We build cooling modules for one family of small cars and need an electric radiator cooling fan for them.
It must draw air through the radiator while the car stands or crawls.

1. Volume: 150,000 a year. Price: at most €45 each, delivered.
2. Air: 0.4 m³/s against 100 Pa, drawn from a core 570 mm wide and 360 mm high.
3. Road speed: at least 150 cm² of open passage besides the fan's own opening.
4. Supply: 12 V nominal, working from 9 to 16 V, at most 12 A in steady running. The car's sealed three-pole plug (receptacles 6.3 x 0.8 mm) brings battery, ground and a pulsed speed command. It is pushed on with up to 90 N.
5. Speed: stepless, with at most 10 W lost in the speed control at any speed.
6. A blocked fan must do no damage.
7. Depth: at most 125 mm overall. Mass: at most 4 kg.
8. Mounting. Sizes are from the car's centre plane, the top of its two brackets and the core's rear face; left and right are as seen from the radiator:
   - brackets 16 mm deep, centred 378 mm to each side and 17 mm behind the core, with vertical M5 bolts that have 6 mm shoulders and are tightened from above;
   - rubber cushions 266 mm to each side, 27 mm behind, for downward pins 15 mm thick and 17 mm long, starting 18 mm below the brackets;
   - two clips at the top, 219 mm left and 118 mm right, 388 to 400 mm up, for tabs 29 mm wide;
   - the core spans 27 to 387 mm up; foam round it seals from 3 mm in front of its rear face to 8 mm behind.
9. A steel M5 thread 220 mm right and 16 mm up, for a hose bracket held by a shoulder bolt (7.5 mm shoulder) from the engine side at 4 N m.
10. Environment: air from -40 to 105 °C, splash water, road shocks of 10 g.
11. Balance grade G16, and no single dominant tone.

---

## What the numbers ask for

Moving 0.4 m³/s against 100 Pa takes 40 W of air power. At about 45% fan and 75% motor efficiency that is 119 W, so I take a 120 W brushed motor: 10 A at 12 V, 2,200 rpm. Its stall torque of 2.5 N m sizes the drive.

At the 4 kg limit, a 10 g shock gives 392 N, or about 100 N on each of the four lower mounts if they share it evenly. All plastic has to carry its load at 105 °C.

## One fan or two, and what goes behind what

| Choice | Taken | Rejected, and why |
|---|---|---|
| Fans | One, 360 mm, as high as the core | Two of about 280 mm fit the width, but need two motors and two impellers; that works against the €45 aim |
| Motor | Its nose 20 mm inside the hub | Wholly behind the hub, the 113.5 mm depth becomes at least 133.5 mm |
| Speed controller | Beside the fan, in the shroud's corner | Behind the motor, its 22.5 mm body alone makes 136 mm |
| Ram air | Four slots with rubber flaps | Open slots save pieces and cost, but leak too much at standstill |
| Shroud | Moulded plastic, 2.5 mm wall | Its roughly 0.4 m² in 0.8 mm steel weighs 2.5 kg; with 1.9 kg of other parts that breaks 4 kg |

The shroud is a shallow tray, 570 x 361 mm at its mouth. Its top and bottom edges bulge outward round the fan's barrel. Side rims meet the foam at the core's face, and the top flange meets it 6 mm further back.

The slots leave about 200 cm² open: 1,108 mm of length, nearly 19 mm wide, less 14 cross ribs. Collars 36 mm deep carry the flaps. Without flaps, 100 Pa would drive about 0.6 x 0.02 m² x 13 m/s = 0.16 m³/s back into the tray. The fan would have to move 0.56 m³/s, which takes 56 / (0.45 x 0.75) = 166 W or 13.8 A, over the 12 A limit.

One flap of 1 mm rubber therefore covers each side's two slots. Steel strips hold it down the middle, so its halves lift like wings and the fan's suction shuts them. A 0.5 mm gap along all 2.2 m of slot edge would leak 0.6 x 0.0011 m² x 13 m/s = 0.009 m³/s; the fan then takes 40.9 / (0.45 x 0.75) = 121 W or 10.1 A.

To pass 150 cm² over 1,108 mm, the flaps' edges must lift 13.5 mm. With 22 mm free and a rubber modulus of 3 MPa, that takes 13.5 x 8 x 0.25 / 22⁴ = 0.000115 MPa, or 115 Pa. Ram pressure at 100 km/h is 0.5 x 1.2 x 28² = 470 Pa, before grille and core take their share.

## Moving air without losing it at the tips

Five blades sweep forward and widen from 47 mm at the hub to 125 mm at the ring. The ring turns in the barrel with 3.7 mm of radial gap, or 3.2 mm at a balance clip. Its flared mouth sits in a step of the barrel, so leaking air has to turn a corner.

The open annulus is π(0.172² - 0.057²) = 0.083 m², which needs 4.8 m/s. At 130 mm radius the blade moves at 30 m/s and rises 18.5 mm over 69 mm, an advance of 8 m/s. That leaves room for slip, but flow and pressure need a test rig.

Twelve struts, about 11 mm behind the blades, hold the motor. They are unevenly spaced, so that the blades' wakes don't all strike at one rhythm.

## Getting torque into a plastic hub

A D-bore in polypropylene would see about 2.5 N m / 1.6 mm = 1,560 N on half the shaft's flat at stall. Even over 8 mm of length that is 1,560 / (2.4 x 8) = 81 MPa, far too much when hot. A steel insert takes the shaft, and its 16 teeth spread the torque at about 1 MPa. The nut clamps insert against shaft shoulder, steel on steel, so no plastic creeps under it.

The motor, too, is bolted into steel inserts whose heads lie flush, so ears and bolts clamp on metal. Its three bolts are unevenly spaced and it fits one way only.

## Stepless speed in hot air

A linear transistor would lose most at two-thirds speed: 4 V x 4.4 A = 18 W, over the 10 W limit. A series resistor gives steps only. I therefore switch the motor's return line at 25 kHz. At the same speed the freewheel diode loses about 0.5 V x 4.4 A / 3 = 0.7 W.

Nine fins stand through a window into the tray, in air that the fan draws. The board is pressed to the sink through a soft pad. The cover closes on a rubber seal, and a membrane lets the box breathe. Two bolts hold the controller, and its far end lies on a moulded rest that backs it against the 90 N push on the car's plug.

## Mounts that let the plastic grow

Between brackets 756 mm apart, the plastic outgrows steel by about 756 x 33e-6 x 85 = 2.1 mm from 20 to 105 °C. Two round 6.6 mm holes on 6 mm shoulders take only 0.6 mm. The right hole is round and locates the shroud; the left is a 13 mm slot.

The pins are hollow, with a root section modulus of 286 mm³. At 100 N on the tip, 100 x 17 / 286 = 6 MPa. Two gussets tie each pin's boss to the slot collar above.

## Materials and processes

| Piece | Material | Process | What it asks of the shape |
|---|---|---|---|
| Shroud | PP-GF30 | Injection moulding, one slide | Even walls, draft, hollow pins and arms |
| Impeller | PP-GF30 | Moulded round the insert, five gates | Blades that don't overlap along the axis |
| Hub insert | Sintered steel, zinc flake | Press and sinter | Steps and teeth along one axis |
| Nut plate | S235, zinc flake | Blank, drill, tap | Flat |
| Heat sink | Aluminium A380 | Die cast; four holes tapped | Tapered fins |
| Board | FR4 | Etch, place, reflow, varnish | Wide copper for 10 A |
| Terminals | Tinned brass C260 | Stamp | One thickness |
| Cover | PBT-GF30 | Moulded round five terminals, one slide | Sockets open along the pull |
| Cover gasket | EPDM | Die-cut from sheet | Flat frame |
| Flaps | EPDM | Die-cut from sheet | Flat, 1 mm |
| Flap strips | S235, zinc flake | Blank | Flat |

At 150,000 a year the mould and die costs spread thinly, so functions go into the mouldings. Bought parts are the motor with its lead and sealed plug, threaded inserts, nut, bolts, screws, washers, thermal pad, membrane, ties and balance clips.

## Order of assembly

1. Snap the nut plate into the shroud and set the five inserts hot. Lay the flaps over their bosses and screw the strips down on them.
2. Bolt in the motor from behind.
3. Stick the membrane in the cover, screw the board in, solder the terminals and varnish the joints. Lay pad and gasket on the sink and screw the cover down.
4. Bolt the controller on from behind, plug in the motor and tie its lead to the widened strut.
5. Fit the impeller from the front and tighten its nut to 4 N m.
6. Run the fan and trim it with clips. G16 allows 16 / 230 = 0.07 mm, or about 25 g mm on a 0.35 kg rotor.

## Check against the brief

| Target | Verdict |
|---|---|
| €45 at 150,000 a year | Not costed; served by one fan and few, moulded pieces, but the flaps add to it |
| 0.4 m³/s at 100 Pa | To be tested with what still leaks past the flaps; 10.1 A estimated with 0.5 mm gaps |
| 150 cm² bypass | About 200 cm² in the slots; to be tested with the flaps blown open |
| 9 to 16 V, 12 A | 10 A at 12 V; to be tested at 9 V and at 16 V, where the firmware must shorten the pulses |
| Car's plug, 90 N push | Three 6.3 x 0.8 mm tabs in a keyed socket; fit and push to be tested |
| Stepless, 10 W loss | To be tested |
| Blocked fan | To be tested: current is to be capped at 16 A by a circuit that isn't in the model yet, and firmware must cut it within an estimated 0.2 s |
| Depth 125 mm | Met: 113.5 mm |
| Mass 4 kg | About 3.3 kg estimated; to be weighed |
| Mounts and M5 thread | Places met as drawn: bolt holes 378 mm out and 17 mm behind, pins 266 and 27 mm, tabs 219 mm left and 118 mm right, M5 220 mm right. The shroud's warp, and whether the nut plate's plastic pocket holds 4 N m, have to be worked out |
| Heat, splash, 10 g | To be tested |
| G16, no dominant tone | Trimmed on each fan; tone to be tested |

Weak spots that stay open:

- **Resonance.** Full speed is 2,200 / 60 = 36.7 Hz. The motor's bounce when hot is estimated at 33 to 44 Hz, depending on how firmly the mounts hold, so the two can meet. The balance limit only lessens the shake; stiffer struts or mounts, or another full speed, must part them before release.
- **Firmware.** It is still to be written before release, and the fan doesn't run without it.
- **Heat margin.** The thermal switch, not yet in the model, may reach an estimated 118 °C in normal hot running and trips at 125 °C. Larger fins must widen that gap, unless measurements on the finished board confirm it.
- **Gasket.** Its 0.9 mm squeeze may fall to about 0.4 mm at mid-side with all tolerances. If that leaks, the cover needs a stiffer rim or screws at mid-side.
- **Terminals.** Their bevelled tips need a coining stroke that the blanking die lacks. The motor plug's funnels find the tabs without it, but the die must gain it for the car's plug.
- **Nut plate.** Barbs only 0.5 mm deep hold it until the bracket is bolted on; they must be deepened if it shakes loose in transport.

Open points:

- The whole price, with what the flaps add to it, and how much ram pressure grille and core leave to open them, have to be worked out.

design.py (build123d, millimetres) builds the pieces and their assembly, and ends with product, the parts list, where each made piece names the folder of its shop programs. Its other words: bodies: what moves as one, the first standing still; joins: how the copies of a body hold; joints: a tree, each at 0 in the pose drawn; flexible: thin and springy; cables: drawn only; order: each copy with the way it comes from, and how far; show: about six seconds of the product at work; stands: false if it is held, hung or bolted down; mounted: what a wall, door or bench holds; part_of: the larger machine; in_place: wound, tied or threaded where it sits; yearly: how many are made in a year; spec: the ratings, loads, sizes and flows of such a product. Part 1 of 2:

FILE: design.py
"""Electric radiator fan for a car, 12 V 120 W: shroud, ring impeller, motor and speed controller."""
from contextlib import contextmanager
from functools import cache
from math import copysign, cos, degrees, hypot, radians, sin, sqrt

from build123d import *


ADD, CUT = Mode.ADD, Mode.SUBTRACT
UP = (Align.CENTER, Align.CENTER, Align.MIN)
WALL, DRAFT = 2.5, 1.5

# Shroud: origin on the fan's axis, y up, z = 0 on the tray's rim, +z toward the radiator
TRAY_X, TRAY_TOP, TRAY_BOTTOM, BULGE_R, BULGE_Y = 285, 175, -186, 191, -3
FLANGE_Z, FLOOR_Z = -6, -16
BACK_Z = FLOOR_Z - WALL
FLANGE_LEFT, FLANGE_RIGHT, FLANGE_TOP, FLANGE_FOOT, FOOT_LEFT, FOOT_RIGHT = -296, 302, 186, -189, -349, 314
NOTCH_X, NOTCH_Y, NOTCH_LONG, NOTCH_RAMP = 289.5, -37, 26, 18
RIM_LIP_Y = (-142, 128)
TABS_X, TAB_W, TAB_RAMP = (-219, 118), 29, 7
SLOT_W, SLOTS_X, SLOT_FOOT = 19, (233.5, 262.5), -179
SLOT_BANKS = {-1: (124, 59.5, 59, 4), 1: (72, 8, 61, 3)}  # side: head, first cross rib, pitch, ribs
COLLAR_Z = -52
FLAP_T, FLAP_LAP, FLAP_HOLE, FLAP_STRIP, FLAP_PITCH = 1, 2.5, 6.8, (9, 112, 1), 90  # a rubber flap on each side's collars, under two strips with two screws each
FLAP_SEAT_Z = COLLAR_Z - FLAP_T
FLAP_STRIPS = [(side * sum(SLOTS_X) / 2, (head + SLOT_FOOT) / 2 + s * (head - SLOT_FOOT - SLOT_W) / 4) for side, (head, *_) in SLOT_BANKS.items() for s in (-1, 1)]
FLAP_SCREWS = [(x, y + s * FLAP_PITCH / 2) for x, y in FLAP_STRIPS for s in (-1, 1)]
SEAT_AT, SEAT_W, POCKET_AT, POCKET_W, POCKET_ANGLE = (-265.5, 154), 26, (219.5, 85), 16, 35
FIXINGS_AT, FIXING_D, OBLONG_AT, OBLONG_D = ((-179, 152), (123, 162)), 22, (273, 102), 18
BLOCK_X, BLOCK_Y, BLOCK_Z = (158, 211), 101, -4
WINDOW_X, WINDOW_Y, RAMP_Y = (161.5, 210), (147, 184), 130
PAD_X, PAD_Z, PAD_R, STEP_Y = (209.5, 262), -2, 36, 123
GUIDE_RIB = ((211, 103), (200, 71), (183.5, 48))
MOUTH_R, BARREL_R, LEDGE_Z, BARREL_Z, DRAIN_W = 184, 178.5, -23, -48, 13
STRUT_ANGLES = (16, 46, 85, 104, 136, 179, 224, 244, 296, 321) + (274, 345)  # uneven against noise
STRUT_Z, STRUT_BACK, STRUT_KNEE, STRUT_ROOT_W, STRUT_W = -54, -78, 157, 9, 4
LEAD_ANGLE, GROMMET_ANGLE, LEAD_D, SLEEVE_D, TIES_R = STRUT_ANGLES[1], 62, 2.8, 7, (112, 152)  # the lead and its ties
FLOOR_RIB_ANGLES, FLOOR_RIB_Z = (8, 157, 187, 210, 244, 296, 333), -50  # from the barrel to the collars
GUSSET_X, GUSSET_Z = 6, -34  # two gussets over each pin
BRANCHES = ((135, STRUT_Z - 0.6), (171, BARREL_Z - 2.4))  # radius, z
MOTOR_RING_R, MOTOR_Z, RING_RIB_ANGLES, VENTS_R, VENT_ANGLES = 75, STRUT_BACK, (18, 90, 162), 59, (219, 321)
MOTOR_BOLT_R, MOTOR_BOLT_ANGLES = 68, (42, 138, 270)  # uneven, so that the motor fits one way
BEAM_X, BEAM_Y, ARM_X, ARM_H, ARM_DROP, ARM_SWEEP = 289, -208.5, 391, 14, 4, 8
PIN_X, PIN_Z, PIN_D, PIN_L, BOSS_R, SKIRT_Y = 266, -27, 15, 17, 26, -231
SKIRT_Z = PIN_Z - 1.5
SKIRTS_X = ((-PIN_X, -228), (-200, 166), (193, PIN_X))
BUMPS_X, BUMP_D, GUSSET_PITCH = (-205.5, 171.5), 14.5, 74
PEGS = ((-309, -185), (307, -186), (321, -191))
SPIGOT_AT, SPIGOT_D, SPIGOT_L = (PIN_X - 2, -219), 5.5, 8
ARM_HOLE_X, ARM_HOLE_Z, ARM_HOLE_D, ARM_SEAT_W = 378, -17, 6.6, 16  # for the car's M5 shoulder bolts and their socket
ARM_SLOT_L = 13  # the left arm's hole is a slot, which takes up the moulding's shrinkage and its growth in the heat
NUT_PLATE_AT, NUT_PLATE_Z, NUT_PLATE, NUT_PLATE_THREAD = (220, -197), 5, (28, 17, 5), 5
BARB, BARB_W, BARB_Y, BARB_Z = 0.5, 5, -193.5, NUT_PLATE_Z + NUT_PLATE[2] + 0.2  # they catch the nut plate
INSERT_D, INSERT_L, INSERT_HEAD_D, INSERT_HEAD_T, BOLT_L = 6.4, 8, 9, 1, 10  # headed M5 heat-set inserts and flange bolts

# Impeller: z = 0 on the nut's seat
IMPELLER_Z, BLADES, BLADE_ANGLE, BLADE_BLEND = -18, 5, 270, 1.5
HUB_R, HUB_FACE, HUB_BACK, DISH_R, HUB_RIBS, RIB_ANGLE = 57, 8, -30, 22, 15, 262
GATE_R, GATE_D, GATE_H = 46, 2.2, 0.4  # the marks of the pin gates, one for each blade
CLIP_W, CLIP_L, CLIP_T, CLIP_ANGLE = 8, 8, 0.4, BLADE_ANGLE + 16  # balance clip
TIP_R, RING_R, RING_FACE, RING_BACK, RING_WALL = 180, 172, 2, -22, 3
# radius, angles of leading and trailing edge, their heights, camber in % and thickness
BLADE = ((55, 13.5, -29, -1, -24, 7, 3.8), (80, 11.5, -24, -1, -23, 6, 3.5), (105, 12, -20, -1, -21, 5.5, 3.2), (130, 14, -16.5, -1, -19.5, 5, 3),
         (150, 17.5, -13.5, -2, -19, 5, 3), (163, 23, -11, -3, -19, 5, 2.8), (174, 32, -9, -4, -19, 5, 2.8))
AEROFOIL = ((0, 0.45), (0.12, 0.85), (0.3, 1), (0.5, 1), (0.75, 0.8), (1, 0.45))  # share of the chord, share of the thickness
TEETH, TEETH_D, TEETH_ROOT_D, TEETH_T, HUB_INSERT_D, HUB_INSERT_L = 16, 28, 21, 4, 16, 8
SHAFT_D, SHAFT_FLAT, SHOULDER_D = 8, 3.2, 12  # the motor's D-shaft, 8 h6 with an M6 end
SHAFT_PLAY, BORE_LEAD = 0.06, 0.5  # the shaft is bought to size, so the sintered bore takes the play
MOTOR_D, EAR_T = 92, 2.5  # the motor's can and ears

# Controller: z = 0 on the back of the heat sink, +z toward the engine
CONTROLLER_AT, SINK = (212, 155, -25), (100, 67, 2.5)
CONTROLLER_BOLTS, REST_Y = ((153.5, 170.5), (218, 114.5)), (164, 174)
FIN_X, FIN_PITCH, FINS, LAST_FIN_X, FIN_Y, FIN_L, FIN_H, FIN_ROOT = -45.5, 4.4, 8, -5, -11, 34, 11, 2.6
BOARD, BOARD_Z = (72, 48, 1.6), 3.5
BOARD_SCREWS, BOARD_SCREW_L, BOARD_POSTS = [(x, y) for x in (-31, 31) for y in (-19, 19)], 9.5, ((-29, 9), (9, -0.5))
COVER_SCREWS, COVER_SCREW_L = [(x, y) for x in (-46, 46) for y in (-21, 21)], 8
LUG_Z, LUG_T, WASHER_T, TAP_DEPTH = 8, 3, 0.5, 6.5
PAD_AT, PAD, PAD_GAP = (-5, 2), (58, 14, 1.5), 1
COVER, COVER_WALL, RIM_W, ROOF_Z = (81, 57), 2, 3, 18
GASKET_T, GASKET_GAP, FENCE_W, FENCE_H, FENCE_PLAY = 4, 3.1, 2.5, 7, 0.5  # 40 Shore A, squeezed by 0.9 inside a fence that stiffens the sink
BREATHER_AT, BREATHER_D, MEMBRANE_D, MEMBRANE_T = (24, -7), 2.5, 10, 0.3
TAB_WIDE, TAB_T, TAB_L, LEG_PITCH, LEG_W, LEG_HOLE = 6.3, 0.8, 9, 5, 1.2, 1.8  # flat tabs 6.3 x 0.8 to DIN 46244
TAB_BEVEL, ANCHOR_Z, ANCHOR_D, SHEATH_Z = (1, 0.2), ROOF_Z - 2.5, 2, ROOF_Z - 5  # the cover is moulded round each tab and through its anchor hole
POLE_PITCH, SOCKET_Y, SOCKET_W, SOCKET_H, SOCKET_WALL = 9, 15, 12, 17, 1.6
SOCKETS = ((-17.5, 2), (15, 3))  # x and poles: the motor's; battery, ground and command, which the car's plug seals
TERMINALS = [(x + (i - (n - 1) / 2) * POLE_PITCH, SOCKET_Y) for x, n in SOCKETS for i in range(n)]
SOCKET_Z = ROOF_Z + COVER_WALL
CATCH_W, CATCH_Z, CATCH = 5, SOCKET_Z + 6, 1
KEY_W, KEY_DEPTH, KEY_H = 1.6, 1.4, TAB_L + 1  # a rib in each socket stops a reversed plug short of the tabs
PLUG_H, SEAL_Z, SEAL_W, SEAL_T, SEAL_GAP = SOCKET_H + 8, KEY_H + 3.5, 2.2, 1.9, 1.5

AXIS_HEIGHT = PIN_L - SKIRT_Y


def polar(r, angle):
    return r * cos(radians(angle)), r * sin(radians(angle))


MOTOR_BOLTS = [polar(MOTOR_BOLT_R, a) for a in MOTOR_BOLT_ANGLES]
GATES = [polar(GATE_R, RIB_ANGLE + i * 360 / BLADES) for i in range(BLADES)]
SINK_EARS = [(x - CONTROLLER_AT[0], CONTROLLER_AT[1] - y) for x, y in CONTROLLER_BOLTS]
SINK_SEAT_Z = CONTROLLER_AT[2] + SINK[2]


@contextmanager
def drafted(z0, z1, draft=DRAFT, mode=ADD, blend=0):
    """Extrudes the sketch drawn inside from z0 to z1, narrowing by the draft; the blend rounds its far edges."""
    with BuildSketch() as sketch:
        yield
    feature = extrude(sketch.sketch, abs(z1 - z0), taper=draft, mode=Mode.PRIVATE)
    if blend:
        feature = feature.fillet(blend, feature.edges().group_by(Axis.Z)[-1])
    add(Pos(0, 0, z0) * (feature if z1 > z0 else feature.mirror(Plane.XY)), mode=mode)


@contextmanager
def across(plane, start, end, mode=ADD):
    """Extrudes the sketch drawn inside from start to end along the plane's normal."""
    with BuildSketch(plane.offset(start)) as sketch:
        yield
    extrude(sketch.sketch, end - start, dir=plane.z_dir, mode=mode)


@contextmanager
def turned(mode=ADD):
    """Revolves the (r, z) sketch drawn inside about z."""
    with BuildSketch(Plane.XZ) as sketch:
        yield
    revolve(sketch.sketch, Axis.Z, mode=mode)


def outline(*corners, mode=ADD):
    """A polygon of (x, y) or (x, y, radius) corners, in the open sketch."""
    with BuildSketch() as shape:
        Polygon(*[c[:2] for c in corners], align=None)
        for x, y, radius in (c for c in corners if len(c) == 3):
            fillet(shape.vertices().sort_by_distance((x, y, 0))[0], radius)
    add(shape.sketch, mode=mode)


def patch(x0, x1, y0, y1, radius=0.8, mode=ADD):
    """A rounded rectangle between these limits, in the open sketch."""
    with Locations(((x0 + x1) / 2, (y0 + y1) / 2)):
        RectangleRounded(abs(x1 - x0), abs(y1 - y0), radius, mode=mode)


def discs(places, diameter, mode=ADD):
    with Locations(*places):
        Circle(diameter / 2, mode=mode)


def level(part, z):
    """The largest flat face at this height."""
    return part.faces().filter_by(Plane.XY).filter_by_position(Axis.Z, z - 0.1, z + 0.1).sort_by(SortBy.AREA)[-1]


def tray_outline(grow=0):
    """The tray's mouth: a rectangle that bulges round the barrel."""
    with BuildSketch() as shape:
        patch(-TRAY_X - grow, TRAY_X + grow, TRAY_BOTTOM - grow, TRAY_TOP + grow, 3 + grow)
        discs([(0, BULGE_Y)], 2 * (BULGE_R + grow))
        fillet(shape.vertices().filter_by(lambda v: 20 < abs(v.X) < 100), 60 - grow)
    return shape.sketch


def arm_seats(y0, y1, grow):
    """A patch across each arm at its bolt, in the open sketch."""
    for x in (-ARM_HOLE_X, ARM_HOLE_X):
        patch(x - ARM_SEAT_W / 2 - grow, x + ARM_SEAT_W / 2 + grow, y0, y1)


def arm_holes():
    """A round hole that locates the right arm and a slot for the left, in the open sketch."""
    discs([(ARM_HOLE_X, ARM_HOLE_Z)], ARM_HOLE_D)
    with Locations((-ARM_HOLE_X, ARM_HOLE_Z)):
        SlotOverall(ARM_SLOT_L, ARM_HOLE_D)


@cache
def beam_body(inset=0):
    """The bottom beam with its two arms, or with an inset the room inside them."""
    top, low = BEAM_Y + ARM_H - inset, BEAM_Y + inset
    right = [(BEAM_X, low), (ARM_X - inset, low - ARM_DROP), (ARM_X - inset, top - ARM_DROP), (BEAM_X - inset, top), (BEAM_X - inset, TRAY_BOTTOM + 3)]
    with BuildPart() as beam:
        with drafted(SKIRT_Z, 12, 1):
            outline(*right, *[(-x, y) for x, y in reversed(right)])
            if inset:
                add(tray_outline(WALL + 0.2), mode=CUT)
        with across(Plane.XZ, 0, AXIS_HEIGHT, CUT):  # the arms sweep forward
            face = [(BEAM_X + 12, 0, 20), (BEAM_X + 32, ARM_SWEEP - 2, 20), (ARM_X - 40, ARM_SWEEP, 120), (ARM_X + 5, 1)]
            face = [(x, z - inset, *r) for x, z, *r in face] + [(ARM_X + 5, 20)]
            outline(*face, *[(-x, *rest) for x, *rest in reversed(face)])
        if not inset:
            with across(Plane.YZ, -ARM_X - 5, ARM_X + 5, CUT):  # the upper walls end at the flange
                outline((BEAM_Y + 10, FLANGE_Z - WALL), (BEAM_Y + 3, SKIRT_Z), (0, SKIRT_Z), (0, FLANGE_Z - WALL))
            with drafted(SKIRT_Z, FLANGE_Z - WALL, 0.5):  # level faces under the bolts, and a way to their heads
                arm_seats(BEAM_Y - ARM_DROP - 0.2, BEAM_Y - 2, -0.5)
            with drafted(SKIRT_Z, FLANGE_Z - WALL, 1, CUT):
                arm_seats(BEAM_Y + 2, top + 2, 0.3)
        else:
            with drafted(12, SKIRT_Z, 0.5, CUT):  # level seats for the heads
                arm_seats(BEAM_Y - 2 * ARM_DROP, BEAM_Y + 0.4, -0.5)
    return beam.part


def pin_boss_room():
    """The room behind a pin's boss, on x = 0."""
    with BuildPart() as room:
        with drafted(PIN_Z - PIN_D, 0, 1):
            patch(-BOSS_R + 2, BOSS_R - 2, SKIRT_Y + 2, BEAM_Y)
        with across(Plane.XZ, 0, AXIS_HEIGHT, Mode.INTERSECT):
            r = BOSS_R - 3
            outline((-r - 0.5, PIN_Z - PIN_D), (r + 0.5, PIN_Z - PIN_D), (r - 0.2, PIN_Z + r, r - 1), (0.2 - r, PIN_Z + r, r - 1))
    return room.part


def pin_core(x):
    """The hollow of a pin."""
    with BuildPart() as core:
        with BuildSketch(Plane((x, -AXIS_HEIGHT, PIN_Z), z_dir=(0, 1, 0))):
            Circle(PIN_D / 2 - WALL)
        extrude(amount=PIN_L - 0.5, taper=DRAFT)
    return core.part


def barb_windows():
    """The mould reaches the barbs through these."""
    x, half = NUT_PLATE_AT[0], NUT_PLATE[0] / 2
    with BuildPart() as windows:
        with drafted(-WALL - 1, BARB_Z, 0.6):
            for side in (-1, 1):
                patch(x + side * (half - 3.5), x + side * (half + 0.5), BARB_Y - BARB_W / 2 - 0.8, BARB_Y + BARB_W / 2 + 0.8, 0.4)
    return windows.part


def insert_holes(places, seat_z):
    """Holes for the inserts, with their heads sunk flush, so that the bolts clamp metal on metal."""
    for diameter, depth in ((INSERT_D, BOLT_L), (INSERT_HEAD_D + 0.3, INSERT_HEAD_T)):
        with drafted(seat_z, seat_z + depth, 0, CUT):
            discs(places, diameter)


def beam():
    """The bottom beam with its arms, skirts, pins and the nut plate's platform."""
    x, y = NUT_PLATE_AT
    half, bumps = NUT_PLATE[0] / 2, [(bump_x, BEAM_Y + 3) for bump_x in BUMPS_X]
    with BuildPart() as part:
        add(beam_body())
        # lip with five gussets, between two round bosses
        with drafted(0, 4, blend=0.6):
            patch(*BUMPS_X, BEAM_Y + 0.7, BEAM_Y + 3.4)
        with drafted(0, 3, 0):
            for i in range(-2, 3):
                patch(i * GUSSET_PITCH - 1.5, i * GUSSET_PITCH + 1.5, BEAM_Y + 2, BEAM_Y + 11)
        with drafted(SKIRT_Z, 5, 1, blend=0.8):
            discs(bumps, BUMP_D)
        # the nut plate's platform, between two ribs that spring aside for it
        with drafted(-1, NUT_PLATE_Z + NUT_PLATE[2], 1):
            patch(x - half + 3, x + half - 3, BEAM_Y + 0.8, TRAY_BOTTOM - 0.4)
        for side in (-1, 1):
            edge = x + side * half
            with drafted(SKIRT_Z, BARB_Z + 2.3, 0.6):
                patch(edge - side, edge + side * 2.6, BEAM_Y - 4.5, BEAM_Y + 1.5)
            with drafted(-1, BARB_Z + 2.3, 0.5):
                patch(edge + side * 0.15, edge + side * 2.15, BEAM_Y, TRAY_BOTTOM - 0.2, 0.5)
            with across(Plane.XZ, -BARB_Y - BARB_W / 2, -BARB_Y + BARB_W / 2):
                outline(*[(edge + side * out, BARB_Z + up) for out, up in ((1, 0), (-BARB, 0), (-BARB, 0.5), (0.5, 2.3), (1, 2.3))])
        with drafted(FLANGE_Z - WALL, -1):
            for peg_x, peg_y in PEGS:
                patch(peg_x - 1.8, peg_x + 1.8, BEAM_Y + 11, peg_y, 1.5)
        # skirts, the arms' webs, and the bosses with their pins for the car's rubber cushions
        with drafted(SKIRT_Z, SKIRT_Z + WALL, 0):
            for x0, x1 in SKIRTS_X:
                outline((x0, BEAM_Y + 1), (x0, SKIRT_Y, 4), (x1, SKIRT_Y, 4), (x1, BEAM_Y + 1))
            for s in (-1, 1):
                outline((s * PIN_X, BEAM_Y + 1), (s * PIN_X, SKIRT_Y), (s * (PIN_X + BOSS_R), SKIRT_Y),
                        (s * (ARM_X - 1), BEAM_Y - ARM_DROP - 2), (s * (ARM_X - 1), BEAM_Y - ARM_DROP + 1), (s * BEAM_X, BEAM_Y + 1))
        pins = [(-PIN_X, PIN_Z), (PIN_X, PIN_Z)]
        with across(Plane.XZ, -BEAM_Y - 1.5, -SKIRT_Y):
            discs(pins, 2 * BOSS_R)
            patch(-ARM_X, ARM_X, SKIRT_Z, 0, mode=Mode.INTERSECT)
        with across(Plane.XZ, -SKIRT_Y - 3, -SKIRT_Y):
            discs(pins, PIN_D + 6)
        with drafted(PIN_Z + BOSS_R - 2, PIN_Z + BOSS_R + SPIGOT_L, blend=1):  # spigot on the right boss
            discs([SPIGOT_AT], SPIGOT_D)
        for pin_x in (-PIN_X, PIN_X):
            with BuildSketch(Plane((pin_x, SKIRT_Y, PIN_Z))):
                outline((0, 0), (PIN_D / 2, 0), (PIN_D / 2 - 0.2, 2.5 - PIN_L), (PIN_D / 2 - 1.4, -PIN_L), (0, -PIN_L))
            revolve(axis=Axis((pin_x, 0, PIN_Z), (0, 1, 0)))
        # hollowed from behind
        add(beam_body(WALL), mode=CUT)
        with Locations((-PIN_X, 0), (PIN_X, 0)):
            add(pin_boss_room(), mode=CUT)
        add([pin_core(-PIN_X), pin_core(PIN_X)], mode=CUT)
        with across(Plane.XZ, -BEAM_Y - 1, -BEAM_Y + 6, CUT):
            arm_holes()
        with drafted(SKIRT_Z, 2, 1, CUT):
            discs(bumps, BUMP_D - 2 * WALL)
        with drafted(-WALL - 1, NUT_PLATE_Z - WALL, mode=CUT):
            patch(x - half + 5.6, x + half - 5.6, BEAM_Y + 3.2, TRAY_BOTTOM - 3.2)
        with drafted(BARB_Z, NUT_PLATE_Z, 1, CUT):
            patch(x - half + 1, x + half - 1, y - NUT_PLATE[1] / 2 - 0.3, y + NUT_PLATE[1] / 2 + 0.3)
        with drafted(NUT_PLATE_Z, 0, mode=CUT):  # a shoulder bolt from behind seats on the plate and draws it onto the platform
            discs([NUT_PLATE_AT], NUT_PLATE_THREAD + 3)
        add(barb_windows(), mode=CUT)
        with drafted(0, FLOOR_Z, 2, CUT):
            add(tray_outline())
    return part.part

def strut(width):
    """A T-section strut along x, with a knee and a gusset at the barrel; the lead's is as wide as its sleeve."""
    root, tip = MOTOR_RING_R - 1, BARREL_R + 2
    face = [(root, STRUT_Z), (STRUT_KNEE, STRUT_Z), (BARREL_R - 1, BARREL_Z), (tip, BARREL_Z)]
    waist = [(TIES_R[0] - 5, width / 2)] if width == SLEEVE_D else []
    side = [(root, STRUT_ROOT_W / 2), *waist, (STRUT_KNEE - 2, width / 2), (STRUT_KNEE + 2, width / 2 + 0.8), (tip, width / 2 + 0.3)]
    with BuildPart() as part:
        with across(Plane.XZ, -STRUT_ROOT_W, STRUT_ROOT_W):
            outline(*face, *[(r, z - WALL) for r, z in reversed(face)])
        with drafted(BARREL_Z, STRUT_BACK, 0, Mode.INTERSECT):
            outline(*side, *[(r, -y) for r, y in reversed(side)])
        with BuildPart():
            with drafted(LEDGE_Z - 1, STRUT_BACK - 1, 0.6):
                patch(root - 1.5, MOUTH_R + 2, -1.8, 1.8, 0.7)
            with across(Plane.XZ, -STRUT_ROOT_W, STRUT_ROOT_W, Mode.INTERSECT):
                outline(*[(r, z - 1) for r, z in face[:3]], (BARREL_R + 1, BARREL_Z - 1), (BARREL_R + 1, LEDGE_Z - 1),
                        (MOUTH_R + 3, LEDGE_Z - 1), (MOUTH_R + 3, BARREL_Z - 12), (STRUT_KNEE + 8, STRUT_BACK), (root - 2, STRUT_BACK), (root - 2, STRUT_Z - 1))
    return part.part


def floor_ribs():
    collar = SLOTS_X[0] - SLOT_W / 2 - 1
    with BuildPart() as ribs:
        with drafted(FLOOR_Z - 1, FLOOR_RIB_Z, 0.6):
            for angle in FLOOR_RIB_ANGLES:
                x, y = polar(BARREL_R - 1, angle)
                patch(x, copysign(collar, x), y - 1.1, y + 1.1, 0.5)
        with turned(CUT):
            outline((0, 0), (MOUTH_R + 1.2, 0), (MOUTH_R + 1.2, LEDGE_Z - 1.2), (BARREL_R + 1.5, LEDGE_Z - 1.2), (BARREL_R + 1.5, COLLAR_Z), (0, COLLAR_Z))
    return ribs.part

def pin_gussets():
    """They carry each pin's floor across the beam to the collar above it"""
    radius, wall = SLOT_W / 2, TRAY_BOTTOM - 1.2
    with BuildPart() as gussets:
        with drafted(-1, GUSSET_Z, 0.6):
            for x in (PIN_X - GUSSET_X, PIN_X + GUSSET_X):
                collar = SLOT_FOOT + radius - sqrt((radius + 1.8) ** 2 - (x - SLOTS_X[1]) ** 2)
                for side in (-1, 1):
                    patch(side * x - 1.2, side * x + 1.2, SKIRT_Y + 0.5, collar, 0.5)
        with across(Plane.YZ, -ARM_X, ARM_X, CUT):
            outline((-AXIS_HEIGHT, -3.5), (BEAM_Y + 1.5, -3.5), (BEAM_Y + 1.5, 0), (-AXIS_HEIGHT, 0))
            outline((wall, FLOOR_Z - 1), (0, FLOOR_Z - 1), (0, 0), (wall, 0))
    return gussets.part


def barrel_and_spider():
    r, bore, floor = MOTOR_RING_R, MOTOR_D / 2 + 0.3, MOTOR_Z + 3
    with BuildPart() as spider:
        with turned():  # the impeller's flare runs flush with the floor, in the barrel's step
            outline((MOUTH_R, FLOOR_Z), (MOUTH_R - 0.2, LEDGE_Z), (BARREL_R + 0.4, LEDGE_Z), (BARREL_R, BARREL_Z - WALL),
                    (BARREL_R + WALL, BARREL_Z - WALL), (BARREL_R + WALL + 0.4, LEDGE_Z - WALL), (MOUTH_R + WALL, LEDGE_Z - WALL),
                    (MOUTH_R + WALL + 0.2, BACK_Z), (MOUTH_R + 1, BACK_Z), (MOUTH_R + 1, FLOOR_Z))
        with drafted(LEDGE_Z, LEDGE_Z - WALL, 0, CUT):  # drain
            patch(-DRAIN_W / 2, DRAIN_W / 2, -MOUTH_R + 0.4, -BARREL_R - WALL - 0.5, 0.5)
        with turned():  # motor ring
            outline((r, STRUT_Z), (r - 0.4, MOTOR_Z), (bore, MOTOR_Z), (bore + 0.2, floor + 6), (bore + 2.4, floor + 6),
                    (bore + 2.6, floor), (r - 3.2, floor), (r - 2.8, STRUT_Z))
        with drafted(floor, MOTOR_Z + BOLT_L):
            discs(MOTOR_BOLTS, 2 * INSERT_D)
        with drafted(floor, STRUT_Z - 3, 0.6):
            with Locations(*[Rot(0, 0, angle) for angle in RING_RIB_ANGLES]):
                patch(bore + 1.5, r - 1.5, -WALL / 2, WALL / 2, 0.5)
                discs([(r - 7, 0)], 4.5)
        with drafted(MOTOR_Z, STRUT_Z, 0, CUT):
            discs([polar(VENTS_R, angle) for angle in VENT_ANGLES], 3.5)
        insert_holes(MOTOR_BOLTS, MOTOR_Z)
        plain = strut(STRUT_W)
        add([(strut(SLEEVE_D) if angle == LEAD_ANGLE else plain).rotate(Axis.Z, angle) for angle in STRUT_ANGLES])
        for arc, z in BRANCHES:  # arcs that tie the right strut to its neighbour
            skip = degrees(2.5 / arc)
            with BuildSketch(Plane.XZ.rotated((0, 0, STRUT_ANGLES[-1] + skip))):
                outline((arc - 1.4, z), (arc + 1.4, z), (arc + 1.2, z - 8), (arc - 1.2, z - 8))
            revolve(axis=Axis.Z, revolution_arc=STRUT_ANGLES[0] + 360 - STRUT_ANGLES[-1] - skip)
    return spider.part


def bypass_slots(shroud):
    """Four slots with collars and cross ribs, which let ram air out at road speed."""
    for z0, z1, grow, mode in ((FLOOR_Z - 1, COLLAR_Z, 2.7, ADD), (COLLAR_Z, FLOOR_Z, 0.3, CUT)):
        with drafted(z0, z1, 0.6, mode):
            for side, (head, *_) in SLOT_BANKS.items():
                with Locations(*[(side * x, (head + SLOT_FOOT) / 2) for x in SLOTS_X]):
                    SlotOverall(head - SLOT_FOOT + 2 * grow, SLOT_W + 2 * grow, rotation=90)
    fillet([edge for mouth in level(shroud, FLOOR_Z).inner_wires() for edge in mouth.edges()], 1.8)
    with drafted(FLOOR_Z - 0.5, COLLAR_Z + 8, 0.6):
        for side, (_, first, pitch, ribs) in SLOT_BANKS.items():
            with Locations(*[(side * x, first - i * pitch) for x in SLOTS_X for i in range(ribs)]):
                Rectangle(SLOT_W + 3.4, 2.2)
    with drafted(FLOOR_Z - 1, FLAP_SEAT_Z, 0.5):  # bosses between the collars, which locate the flaps and seat their strips
        discs(FLAP_SCREWS, 7)
    with drafted(FLAP_SEAT_Z, COLLAR_Z + 10, 0.5, CUT):
        discs(FLAP_SCREWS, 2.4)
    with drafted(FLOOR_Z, COLLAR_Z + 12, 1, CUT):  # cored from the front, for even walls
        discs(FLAP_SCREWS, 4)


def seats_and_tabs():
    """Sunk seats and fixing points in the floor, and two hollow tabs on the top edge."""
    with drafted(FLOOR_Z, FLOOR_Z + 1.2, 5):  # bead round the square seat
        with Locations(SEAT_AT):
            RectangleRounded(SEAT_W + 3, SEAT_W + 3, 2)
            RectangleRounded(SEAT_W, SEAT_W, 1, mode=CUT)
    for top, grow, mode in ((FLOOR_Z - 0.5, WALL, ADD), (FLOOR_Z, 0, CUT)):
        with drafted(top, FLOOR_Z - 3 - grow, 5, mode):
            with Locations(SEAT_AT):
                RectangleRounded(SEAT_W + 2 * grow, SEAT_W + 2 * grow, 1 + grow)
            discs([OBLONG_AT], OBLONG_D + 2 * grow)
        with drafted(top, FLOOR_Z - 6 - grow, 30, mode):
            discs(FIXINGS_AT, FIXING_D + 2.2 * grow)
        with drafted(top, FLOOR_Z - 20 - grow, DRAFT, mode):
            with Locations(POCKET_AT):
                RectangleRounded(POCKET_W + 2 * grow, POCKET_W + 2 * grow, 2 + grow, rotation=POCKET_ANGLE)
    with drafted(FLOOR_Z, FLOOR_Z - 10, 0, CUT):
        discs(FIXINGS_AT, 5)
        with Locations(OBLONG_AT):
            SlotOverall(12, 7, rotation=90)
    for x in TABS_X:  # ramps beside the tabs
        half = TAB_W / 2
        with across(Plane.XZ, -FLANGE_TOP + 0.5, -TRAY_TOP - 1):
            outline((x - half - TAB_RAMP, FLANGE_Z), (x - half + 1, FLANGE_Z + 2), (x + half - 1, FLANGE_Z + 2), (x + half + TAB_RAMP, FLANGE_Z))
    for inset, mode in ((0, ADD), (WALL, CUT)):
        with drafted(FLANGE_Z - WALL, FLANGE_Z + 4 - inset, 5, mode, blend=0.6):
            for x in TABS_X:
                patch(x - TAB_W / 2 + inset, x + TAB_W / 2 - inset, TRAY_TOP + 0.3 + inset, FLANGE_TOP + 1 - inset, 1.5)


def controller_bay():
    """The block with the fins' window, the pad beside it, the guide rib, and two bosses and a rest for the controller."""
    (left, right), upper, (x, y) = PAD_X, *CONTROLLER_BOLTS
    with drafted(FLOOR_Z, BLOCK_Z, 2):
        patch(*BLOCK_X, BLOCK_Y, TRAY_TOP + 1.2, 2)
    with drafted(FLANGE_Z - WALL, BLOCK_Z, 2):
        patch(BLOCK_X[0] + 0.5, BLOCK_X[1], TRAY_TOP - 4, FLANGE_TOP + 1, 2)
    with drafted(FLOOR_Z, PAD_Z, 2, blend=1.2):
        outline((left, BLOCK_Y + 0.5, 2), (right, BLOCK_Y + 0.5, PAD_R), (right, TRAY_TOP + 1), (left, TRAY_TOP + 1))
    with drafted(FLANGE_Z - WALL, PAD_Z + WALL, 2, blend=1):
        patch(left - 0.7, right - 0.7, TRAY_TOP - 2.5, FLANGE_TOP + 2, 2)
    with drafted(FLOOR_Z, FLOOR_Z + 0.8, 0):
        patch(right - 3, TRAY_X + 1, STEP_Y, TRAY_TOP + 1)
    with drafted(FLOOR_Z, FLOOR_Z + 10):
        SlotArc(Edge.make_three_point_arc(*GUIDE_RIB), 2.8)
    with drafted(BACK_Z, PAD_Z - WALL, 2, CUT):
        outline((left + 3.2, BLOCK_Y + 3, 1), (right - WALL, BLOCK_Y + 3, PAD_R - WALL), (right - WALL, TRAY_TOP + 1, 1), (left + 3.2, TRAY_TOP + 1, 1))
    with drafted(BACK_Z, PAD_Z, 2, CUT):
        patch(left + 3, right - 2.8, TRAY_TOP - 0.5, FLANGE_TOP - 0.3)
    ramp = ((BLOCK_Z, 0, RAMP_Y, WINDOW_Y[1]), (FLOOR_Z - 0.5, 0.3, WINDOW_Y[0], WINDOW_Y[1] - 0.3))
    hollow = ((BLOCK_Z - WALL, 0.3, BLOCK_Y + 3, RAMP_Y - 1), (BACK_Z, 0, BLOCK_Y + WALL, WINDOW_Y[0] - 2))
    for rows in (ramp, hollow):
        ends = []
        for z, inset, y0, y1 in rows:
            with BuildSketch(Plane.XY.offset(z), mode=Mode.PRIVATE) as end:
                patch(WINDOW_X[0] + inset, WINDOW_X[1] - inset, y0, y1)
            ends.append(end.sketch)
        loft(ends, mode=CUT)
    with drafted(FLOOR_Z, BACK_Z, 0, CUT):
        patch(WINDOW_X[0] + 0.5, WINDOW_X[1] - 0.5, WINDOW_Y[0] + 0.2, WINDOW_Y[1])
    with drafted(FLANGE_Z - WALL, FLANGE_Z - WALL - 5):  # rib behind the bar over the window
        patch(BLOCK_X[0] + 1.5, BLOCK_X[1] - 0.5, WINDOW_Y[1] + 0.1, FLANGE_TOP + 0.9)
    for z0, z1 in ((FLOOR_Z, FLOOR_Z + 3), (BACK_Z, SINK_SEAT_Z)):
        with drafted(z0, z1):
            discs([upper], 2 * INSERT_D)
    with drafted(PAD_Z - 1, SINK_SEAT_Z, 3):
        outline((left + 1, y - 7.8), (x + 7.8, y - 7.8, 6), (x + 7.8, y + 7.8, 6), (left + 1, y + 7.8))
    with drafted(PAD_Z, SINK_SEAT_Z + INSERT_L + 1, 3, CUT):
        discs([(x, y)], 11)
    insert_holes(CONTROLLER_BOLTS, SINK_SEAT_Z)
    with drafted(BACK_Z, SINK_SEAT_Z):  # takes the push on the car's plug
        patch(right - WALL + 0.2, right + 0.2, *REST_Y)


@cache
def make_shroud():
    foot, notch = BEAM_Y + 9.5, NOTCH_LONG / 2
    with BuildPart() as shroud:
        with drafted(FLANGE_Z, BACK_Z, 2, blend=2):
            add(tray_outline(WALL))
        with drafted(FLANGE_Z, FLANGE_Z - WALL, 0):
            outline((FLANGE_LEFT, FLANGE_TOP, 9), (FLANGE_LEFT, FLANGE_FOOT, 28), (FOOT_LEFT, FLANGE_FOOT, 4), (FOOT_LEFT, foot),
                    (FOOT_RIGHT, foot), (FOOT_RIGHT, FLANGE_FOOT, 3), (FLANGE_RIGHT, FLANGE_FOOT + 9, 18),
                    (FLANGE_RIGHT, NOTCH_Y - notch - NOTCH_RAMP, 14), (NOTCH_X, NOTCH_Y - notch, 12), (NOTCH_X, NOTCH_Y + notch, 12),
                    (FLANGE_RIGHT, NOTCH_Y + notch + NOTCH_RAMP, 14), (FLANGE_RIGHT, FLANGE_TOP, 9))
            discs([(0, BULGE_Y)], 2 * (BULGE_R + 5.5))
        with drafted(FLANGE_Z, 0):  # rims that close the tray against the radiator's sides
            for side in (-1, 1):
                patch(side * (TRAY_X - 2), side * (TRAY_X + 3), TRAY_BOTTOM, TRAY_TOP - 2)
        for side in (-1, 1):
            with across(Plane.YZ, side * (TRAY_X + 0.4), side * (TRAY_X + 2.4)):
                outline((RIM_LIP_Y[0], 0), (RIM_LIP_Y[0] + 8, 2.8), (RIM_LIP_Y[1] - 8, 2.8), (RIM_LIP_Y[1], 0))
        with drafted(0, FLOOR_Z, 2, CUT, blend=1.2):
            add(tray_outline())
        add(beam_body(WALL), mode=CUT)
        bypass_slots(shroud)
        with drafted(FLOOR_Z, BACK_Z, 0, CUT):
            Circle(MOUTH_R + 0.5)
        controller_bay()
        seats_and_tabs()
        add([beam(), barrel_and_spider()])
        add([floor_ribs(), pin_gussets()])
    return shroud.part


def blade_skin(side, past=0, z=None):
    """A blade's front (side 1), mean (0) or back (-1) surface; it may run past both edges by an angle, or lie flat at z."""
    grid = []
    for r, lead, trail, z_lead, z_trail, camber, thickness in BLADE:
        run, drop = r * radians(lead - trail), z_lead - z_trail
        rise = camber / 100 * hypot(run, drop) ** 2 / run
        stations = [(t + (2 * t - 1) * past / (lead - trail), side * share * thickness / 2) for t, share in AEROFOIL]
        grid.append([(*polar(r, lead + (trail - lead) * t), z or z_lead - drop * t + 4 * rise * t * (1 - t) + h) for t, h in stations])
    return Face.make_surface_from_array_of_points(grid, tol=0.05)


def between(front, back):
    """The solid that two surfaces bound."""
    rims = [Face.make_surface_from_curves(a, b) for a, b in zip(front.edges(), back.edges())]
    return Solid(Shell([front, back, *rims])).fix()


def blade():
    """It leads with its hooked edge, anticlockwise."""
    return between(blade_skin(1), blade_skin(-1))


def blade_shadow():
    """All that lies behind a blade: the rear half of the mould forms it."""
    return between(blade_skin(0, 2), blade_skin(0, 7.5, HUB_BACK - 8))


def round_the_hub(part):
    return [part.rotate(Axis.Z, BLADE_ANGLE + i * 360 / BLADES) for i in range(BLADES)]


@cache
def make_hub_insert():
    with BuildPart() as insert:
        with drafted(0, -TEETH_T, 0):
            step = 360 / TEETH
            Polygon(*[polar(d / 2, (i + part) * step) for i in range(TEETH)
                      for d, part in ((TEETH_ROOT_D, -0.34), (TEETH_D, -0.16), (TEETH_D, 0.16), (TEETH_ROOT_D, 0.34))], align=None)
        fillet(insert.edges().filter_by(Axis.Z), 0.4)
        with drafted(-TEETH_T, -HUB_INSERT_L, 0):
            Circle(HUB_INSERT_D / 2)
        with drafted(0, -HUB_INSERT_L, 0, CUT):
            Circle((SHAFT_D + SHAFT_PLAY) / 2)
            patch(-SHAFT_D, SHAFT_FLAT + SHAFT_PLAY / 2, -SHAFT_D, SHAFT_D, mode=Mode.INTERSECT)
        chamfer(level(insert, -HUB_INSERT_L).inner_wires()[0].edges(), BORE_LEAD)
    return insert.part


@cache
def make_impeller():
    roof, boss_back = HUB_FACE - 3, -TEETH_T - 2
    with BuildPart() as impeller:
        with turned():  # hub, with a lip over the insert's teeth
            outline((12.5, 0), (13, 1.5), (15, 1.5, 2), (DISH_R, HUB_FACE, 6), (HUB_R - 0.6, HUB_FACE, 6), (HUB_R, HUB_BACK),
                    (HUB_R - 3.4, HUB_BACK), (HUB_R - 3.9, roof, 3), (DISH_R + 1.2, roof, 3), (16.8, -0.8), (16.5, boss_back),
                    (HUB_INSERT_D / 2 - 1, boss_back), (HUB_INSERT_D / 2 - 1, -1), (TEETH_ROOT_D / 2 - 1, -1), (TEETH_ROOT_D / 2 - 1, 0))
        with BuildPart():  # they stiffen the hub and pump air past the motor
            with drafted(roof + 1, HUB_BACK, 0.6):
                with PolarLocations(HUB_R / 2 + 6, HUB_RIBS, RIB_ANGLE):
                    Rectangle(HUB_R - 14, 2.2)
            with turned(Mode.INTERSECT):
                outline((15.5, boss_back + 0.5), (15.5, -0.5), (DISH_R + 1, roof + 1), (HUB_R - 4, roof + 1), (HUB_R - 2.5, roof - 2), (HUB_R - 2.5, HUB_BACK),
                        (MOTOR_D / 2 + 4.5, HUB_BACK), (MOTOR_D / 2 + 4, boss_back + 0.5, 5))
        add(make_hub_insert(), mode=CUT)
        with drafted(HUB_FACE, HUB_FACE + GATE_H):
            discs(GATES, GATE_D)
        with turned():  # tip ring with its flared mouth
            outline((RING_R, RING_BACK), (RING_R + 0.4, RING_FACE, 6), (TIP_R, RING_FACE), (TIP_R, RING_FACE - WALL),
                    (RING_R + RING_WALL + 0.3, RING_FACE - WALL, 3.5), (RING_R + RING_WALL, RING_BACK))
        with BuildPart(mode=CUT):  # behind each blade, hub and ring are drafted the other way
            with turned():
                outline((HUB_R - 0.8, RING_FACE), (HUB_R - 1.2, HUB_BACK), (RING_R + 1.1, HUB_BACK), (RING_R + 0.7, RING_FACE))
            add(Compound(round_the_hub(blade_shadow())), mode=Mode.INTERSECT)
        add(round_the_hub(blade()))
        skins = impeller.faces().filter_by(GeomType.BSPLINE).sort_by(SortBy.AREA)[-2 * BLADES:]  # they blend into hub and ring
        fillet([edge for edge in skins.edges() if edge.length > 3 and abs(hypot(*tuple(edge @ 0)[:2]) - hypot(*tuple(edge @ 1)[:2])) < 2], BLADE_BLEND)
    return impeller.part


def make_balance_clip():
    """Its barbed legs bite the ring's rear edge, behind a blade. A fan takes none to three, where the balancer asks; one is drawn"""
    inner, outer, top = RING_R + 1, RING_R + RING_WALL, RING_BACK + CLIP_L
    with BuildPart() as clip:
        with BuildSketch(Plane.XZ):
            outline((inner - CLIP_T, top), (inner - CLIP_T, RING_BACK - CLIP_T, 0.5), (outer + CLIP_T, RING_BACK - CLIP_T, 0.5), (outer + CLIP_T, top),
                    (outer, top), (outer, RING_BACK), (inner, RING_BACK), (inner, top))
        revolve(axis=Axis.Z, revolution_arc=degrees(CLIP_W / RING_R))
    return clip.part


@cache
def make_nut_plate():
    length, width, thickness = NUT_PLATE
    with BuildPart() as plate:
        with drafted(0, thickness, 0):
            RectangleRounded(length, width, thickness / 2)
            Circle(NUT_PLATE_THREAD / 2, mode=CUT)  # M5
    return plate.part


@cache
def make_flap(side):
    """It shuts one side's two slots, in the shroud's coordinates; ram air lifts its halves off the collars."""
    reach = SLOT_W / 2 + FLAP_LAP
    with BuildPart() as flap:
        with drafted(COLLAR_Z, FLAP_SEAT_Z, 0):
            patch(side * (SLOTS_X[0] - reach), side * (SLOTS_X[1] + reach), SLOT_FOOT - FLAP_LAP, SLOT_BANKS[side][0] + FLAP_LAP, reach)
            discs([(x, y) for x, y in FLAP_SCREWS if x * side > 0], FLAP_HOLE, mode=CUT)
    return flap.part


@cache
def make_flap_strip():
    width, length, thickness = FLAP_STRIP
    with BuildPart() as strip:
        with drafted(0, thickness, 0):
            RectangleRounded(width, length, 2)
            discs([(0, -FLAP_PITCH / 2), (0, FLAP_PITCH / 2)], 3.4, mode=CUT)
    return strip.part

@cache
def make_heat_sink():
    length, width, thickness = SINK
    with BuildPart() as sink:
        with drafted(0, -thickness, 3):
            RectangleRounded(length, width, 5)
            for (x, y), (to_x, to_y) in zip(SINK_EARS, ((10, 0), (0, -12))):
                SlotCenterPoint((x + to_x / 2, y + to_y / 2), (x, y), 14)
        with drafted(-thickness, -thickness - FIN_H, 2.8):
            for x in [FIN_X + i * FIN_PITCH for i in range(FINS)] + [LAST_FIN_X]:
                patch(x - FIN_ROOT / 2, x + FIN_ROOT / 2, FIN_Y - FIN_L / 2, FIN_Y + FIN_L / 2, 1)
        with drafted(-thickness, -thickness - 3.5, 5):  # land between the last two fins
            patch(FIN_X + (FINS - 1) * FIN_PITCH, LAST_FIN_X, FIN_Y - FIN_L / 2 + 0.5, FIN_Y + FIN_L / 2 - 0.5)
        with drafted(0, BOARD_Z - PAD_GAP, 5):  # pedestal under the power parts
            with Locations(PAD_AT):
                RectangleRounded(PAD[0] + 2, PAD[1] + 2, 2)
        with drafted(0, FENCE_H, 4):
            for grow, mode in ((FENCE_PLAY + FENCE_W, ADD), (FENCE_PLAY, CUT)):
                RectangleRounded(GASKET[0][0] + 2 * grow, GASKET[0][1] + 2 * grow, GASKET[0][2] + grow, mode=mode)
        inside, outside = sink.faces().filter_by(Plane.XY).filter_by_position(Axis.Z, -0.1, 0.1).sort_by(SortBy.AREA, reverse=True)
        fillet(inside.edges() + outside.inner_wires()[0].edges(), 0.4)
        fillet([edge for root in level(sink, -thickness).inner_wires() for edge in root.edges()], 0.5)
        with drafted(0, LUG_Z, 3):
            discs(COVER_SCREWS, 7)
        with drafted(-thickness, 0, 3, CUT):
            discs(SINK_EARS, 6)
        with drafted(LUG_Z, LUG_Z - TAP_DEPTH, 0, CUT):  # M3
            discs(COVER_SCREWS, 3)
    return sink.part


@cache
def make_board():
    with BuildPart() as board:
        with drafted(0, BOARD[2], 0):
            RectangleRounded(*BOARD[:2], 3)
            discs(BOARD_SCREWS, 3.2, mode=CUT)
            discs([(x, y + s * LEG_PITCH / 2) for x, y in TERMINALS for s in (-1, 1)], LEG_HOLE, mode=CUT)
    return board.part


TERMINAL_Z = BOARD_Z + BOARD[2]
TERMINAL_L = SOCKET_Z + TAB_L - TERMINAL_Z
TERMINAL_SIDE = [(LEG_PITCH / 2 - LEG_W / 2, 0), (LEG_PITCH / 2 - LEG_W / 2, -2.8), (LEG_PITCH / 2 + LEG_W / 2, -2.8), (LEG_PITCH / 2 + LEG_W / 2, 0),
                 (4.3, 0, 0.4), (4.3, ROOF_Z - TERMINAL_Z - 0.3, 0.4), (TAB_WIDE / 2, ROOF_Z - TERMINAL_Z - 0.3, 0.4), (TAB_WIDE / 2, TERMINAL_L - 1.2), (TAB_WIDE / 2 - 1, TERMINAL_L)]
TERMINAL = TERMINAL_SIDE + [(-x, *rest) for x, *rest in reversed(TERMINAL_SIDE)]

TERMINAL_HOLES = ((TERMINAL_L - 4, 1.7), (ANCHOR_Z - TERMINAL_Z, ANCHOR_D))  # y and diameter: the plug's detent, the anchor
TERMINAL_PLACES = [Pos(x - TAB_T / 2, y, TERMINAL_Z) * Plane.YZ.location for x, y in TERMINALS]


@cache
def make_terminal():
    with BuildPart() as terminal:
        with drafted(0, TAB_T, 0):
            outline(*TERMINAL)
            for y, diameter in TERMINAL_HOLES:
                discs([(0, y)], diameter, mode=CUT)
        with across(Plane.YZ, -TAB_WIDE, TAB_WIDE, CUT):  # bevels that find the plug's receptacle
            run, depth = TAB_BEVEL
            outline((TERMINAL_L - run, 0), (TERMINAL_L, 0), (TERMINAL_L, depth))
            outline((TERMINAL_L - run, TAB_T), (TERMINAL_L, TAB_T - depth), (TERMINAL_L, TAB_T))
    return terminal.part


GASKET = (COVER[0] + 2, COVER[1] + 2, 5.5), (COVER[0] - 2 * RIM_W, COVER[1] - 2 * RIM_W, 2)


@cache
def make_gasket():
    with BuildPart() as gasket:
        with drafted(0, GASKET_T, 0):
            RectangleRounded(*GASKET[0])
            RectangleRounded(*GASKET[1], mode=CUT)
    return gasket.part


@cache
def make_cover():
    length, width = COVER
    with BuildPart() as cover:
        with drafted(GASKET_GAP, SOCKET_Z, 1, blend=2.5):
            RectangleRounded(length, width, 4.5)
        with drafted(LUG_Z, LUG_Z + LUG_T, 0):  # the lugs seat on the sink's posts and set the gasket's squeeze
            for x, y in COVER_SCREWS:
                SlotCenterPoint((x * 0.92, y), (x, y), 8)
            discs(COVER_SCREWS, 3.4, mode=CUT)
        with drafted(LUG_Z, GASKET_GAP, 2):  # pads under the lugs, drafted toward the rim
            for x, y in COVER_SCREWS:
                with Locations((copysign(length / 2 - 0.4, x), y)):
                    Rectangle(2, 7.6)
        for x, poles in SOCKETS:
            with drafted(SOCKET_Z - 1, SOCKET_Z + SOCKET_H, 0.6):
                with Locations((x, SOCKET_Y)):
                    RectangleRounded(poles * POLE_PITCH + 2 * SOCKET_WALL + 1, SOCKET_W + 2 * SOCKET_WALL + 0.3, 4)
            with drafted(SOCKET_Z + SOCKET_H, SOCKET_Z, 0.6, CUT):
                with Locations((x, SOCKET_Y)):
                    RectangleRounded(poles * POLE_PITCH + 0.7, SOCKET_W, 2.4)
            with drafted(SOCKET_Z, SOCKET_Z + KEY_H, 1):
                key = x - (poles - 2) * POLE_PITCH / 2  # between the first two tabs
                patch(key - KEY_W / 2, key + KEY_W / 2, SOCKET_Y - SOCKET_W / 2 - 0.8, SOCKET_Y - SOCKET_W / 2 + KEY_DEPTH, 0.5)
            with across(Plane.YZ, x - CATCH_W / 2, x + CATCH_W / 2):  # catch for the plug's latch
                y = SOCKET_Y + SOCKET_W / 2 + SOCKET_WALL
                outline((y - 1, CATCH_Z), (y + CATCH, CATCH_Z), (y + CATCH, CATCH_Z + 1), (y - 0.5, CATCH_Z + 4), (y - 1, CATCH_Z + 4))
        mouths = [edge for rim in cover.faces().group_by(Axis.Z)[-1] for edge in rim.inner_wires()[0].edges()]
        chamfer(mouths, 0.6)  # lead-in for the plugs' seals
        with drafted(GASKET_GAP, ROOF_Z, 1, CUT, blend=0.8):
            RectangleRounded(length - 2 * COVER_WALL, width - 2 * COVER_WALL, 2.5)
        with drafted(ROOF_Z, SHEATH_Z, 1):
            with Locations(*TERMINALS):
                RectangleRounded(TAB_T + 2.6, TAB_WIDE + 5, 1)
        add([place * make_terminal() for place in TERMINAL_PLACES], mode=CUT)
        with drafted(ROOF_Z, TERMINAL_Z, 1):  # bosses for the board, and posts that back it against the thermal pad
            discs(BOARD_SCREWS, 6.5)
            discs(BOARD_POSTS, 3.2)
        with drafted(TERMINAL_Z, ROOF_Z - 1, 0.5, CUT):
            discs(BOARD_SCREWS, 2.4)
        with drafted(SOCKET_Z, ROOF_Z, 1, CUT):
            discs([BREATHER_AT], BREATHER_D)
    return cover.part


def make_membrane():
    """It lets the controller breathe and keeps water out."""
    with BuildPart() as membrane:
        Cylinder(MEMBRANE_D / 2, MEMBRANE_T, align=UP)
    return membrane.part


def make_thermal_pad():
    with BuildPart() as pad:
        Box(*PAD, align=UP)
    return pad.part


def plug_section(inset):
    """The motor socket's mouth, made smaller all round."""
    with BuildSketch() as section:
        RectangleRounded(2 * POLE_PITCH + 0.7 - 2 * inset, SOCKET_W - 2 * inset, 2.4 - inset)
    return section.sketch


def make_plug_seal():
    """Drawn free: the socket squeezes it by a fifth, which shuts the way past the tabs."""
    with BuildPart() as seal:
        with drafted(SEAL_Z - SEAL_W / 2, SEAL_Z + SEAL_W / 2, 0):
            add(plug_section(SEAL_GAP - SEAL_T))
            add(plug_section(SEAL_GAP), mode=CUT)
    return seal.part


def make_plug():
    """The sealed two-pole plug on the motor's lead; z = 0 on the socket's floor."""
    top, y, hook = PLUG_H, SOCKET_W / 2 + SOCKET_WALL + 0.2, CATCH_Z - SOCKET_Z - 0.2
    with BuildPart() as plug:
        with drafted(0, top, 0):
            add(plug_section(0.4))
        with drafted(SEAL_Z - SEAL_W / 2 - 0.6, SEAL_Z + SEAL_W / 2 + 0.6, 0, CUT):  # groove for the seal
            add(plug_section(0))
            add(plug_section(SEAL_GAP), mode=CUT)
        with drafted(0, KEY_H + 0.4, 0, CUT):
            patch(-KEY_W / 2 - 0.3, KEY_W / 2 + 0.3, -SOCKET_W, KEY_DEPTH + 0.3 - SOCKET_W / 2, 0.3)
        with across(Plane.YZ, -CATCH_W / 2, CATCH_W / 2):  # latch with its thumb lever
            outline((0, top - 2), (y + 1, top - 2), (y + 1, hook), (y, hook), (y, hook - 1), (y + 1, hook - 3), (y + 2.2, hook - 3),
                    (y + 2.2, top + 6), (y + 0.6, top + 6), (y + 0.6, top), (0, top))
        with drafted(0, TAB_L + 1, 0, CUT):
            with GridLocations(POLE_PITCH, 0, 2, 1):
                Rectangle(TAB_T, TAB_WIDE)
        with drafted(0, 1, 30, CUT):  # funnels
            with GridLocations(POLE_PITCH, 0, 2, 1):
                Rectangle(TAB_T + 1.2, TAB_WIDE + 1.2)
    return plug.part


SHOULDER_Z = IMPELLER_Z - HUB_INSERT_L
MOTOR_NOSE_Z, MOTOR_BACK_Z, LEAD_Z = SHOULDER_Z - 2, MOTOR_Z - 18, MOTOR_Z - 10.5


def make_motor():
    """The bought motor's can, ears and rear cover, in the shroud's coordinates."""
    r = MOTOR_D / 2
    with BuildPart() as motor:
        with turned():
            outline((SHOULDER_D / 2, MOTOR_NOSE_Z), (15, MOTOR_NOSE_Z, 2), (16, MOTOR_NOSE_Z - 6), (r, MOTOR_NOSE_Z - 6, 5), (r, MOTOR_Z), (r + 4, MOTOR_Z),
                    (r + 4, MOTOR_Z - 5, 1), (r - 1, MOTOR_Z - 5), (r - 2, MOTOR_BACK_Z, 5), (15, MOTOR_BACK_Z), (14, MOTOR_BACK_Z - 5, 2),
                    (0, MOTOR_BACK_Z - 5), (0, MOTOR_BACK_Z), (SHOULDER_D / 2, MOTOR_BACK_Z))
        with drafted(MOTOR_Z, MOTOR_Z - EAR_T, 0):
            with Locations(*[Rot(0, 0, a) for a in MOTOR_BOLT_ANGLES]):
                outline((r - 4, -13), (MOTOR_BOLT_R + 7, -6.5, 6), (MOTOR_BOLT_R + 7, 6.5, 6), (r - 4, 13))
            discs(MOTOR_BOLTS, 6, mode=CUT)
        with Locations(Rot(0, 0, GROMMET_ANGLE) * Pos(r, 0, LEAD_Z)):  # grommet
            Box(10, 10, 10)
    return motor.part


def make_motor_shaft():
    step, tip = IMPELLER_Z - 0.6, IMPELLER_Z + 8
    with BuildPart() as shaft:
        with turned():  # a cone leads the hub from the thread onto the seat
            outline((0, MOTOR_BACK_Z), (SHOULDER_D / 2 - 0.02, MOTOR_BACK_Z), (SHOULDER_D / 2 - 0.02, SHOULDER_Z), (SHAFT_D / 2, SHOULDER_Z),
                    (SHAFT_D / 2, step - 1), (3, step), (3, tip - 0.6), (2.4, tip), (1, tip), (0, tip - 1.5))
        with drafted(SHOULDER_Z, step, 0, CUT):
            patch(SHAFT_FLAT, SHAFT_D, -SHAFT_D, SHAFT_D)
    return shaft.part


def flanged_hexagon(flats, height, flange):
    with BuildPart() as head:
        with drafted(0, height, 0):
            RegularPolygon(flats / 2, 6, major_radius=False)
        Cone(0.475 * flats + 1.732 * height, 0.475 * flats, height, align=UP, mode=Mode.INTERSECT)
        with turned():
            outline((0, 0), (flange / 2, 0), (flange / 2, 1), (flats / 2 - 0.2, 2), (0, 2))
    return head.part


def make_hub_nut():
    with BuildPart() as nut:
        add(flanged_hexagon(10, 6, 14.2))
        Cylinder(3, 6, align=UP, mode=CUT)
    return nut.part
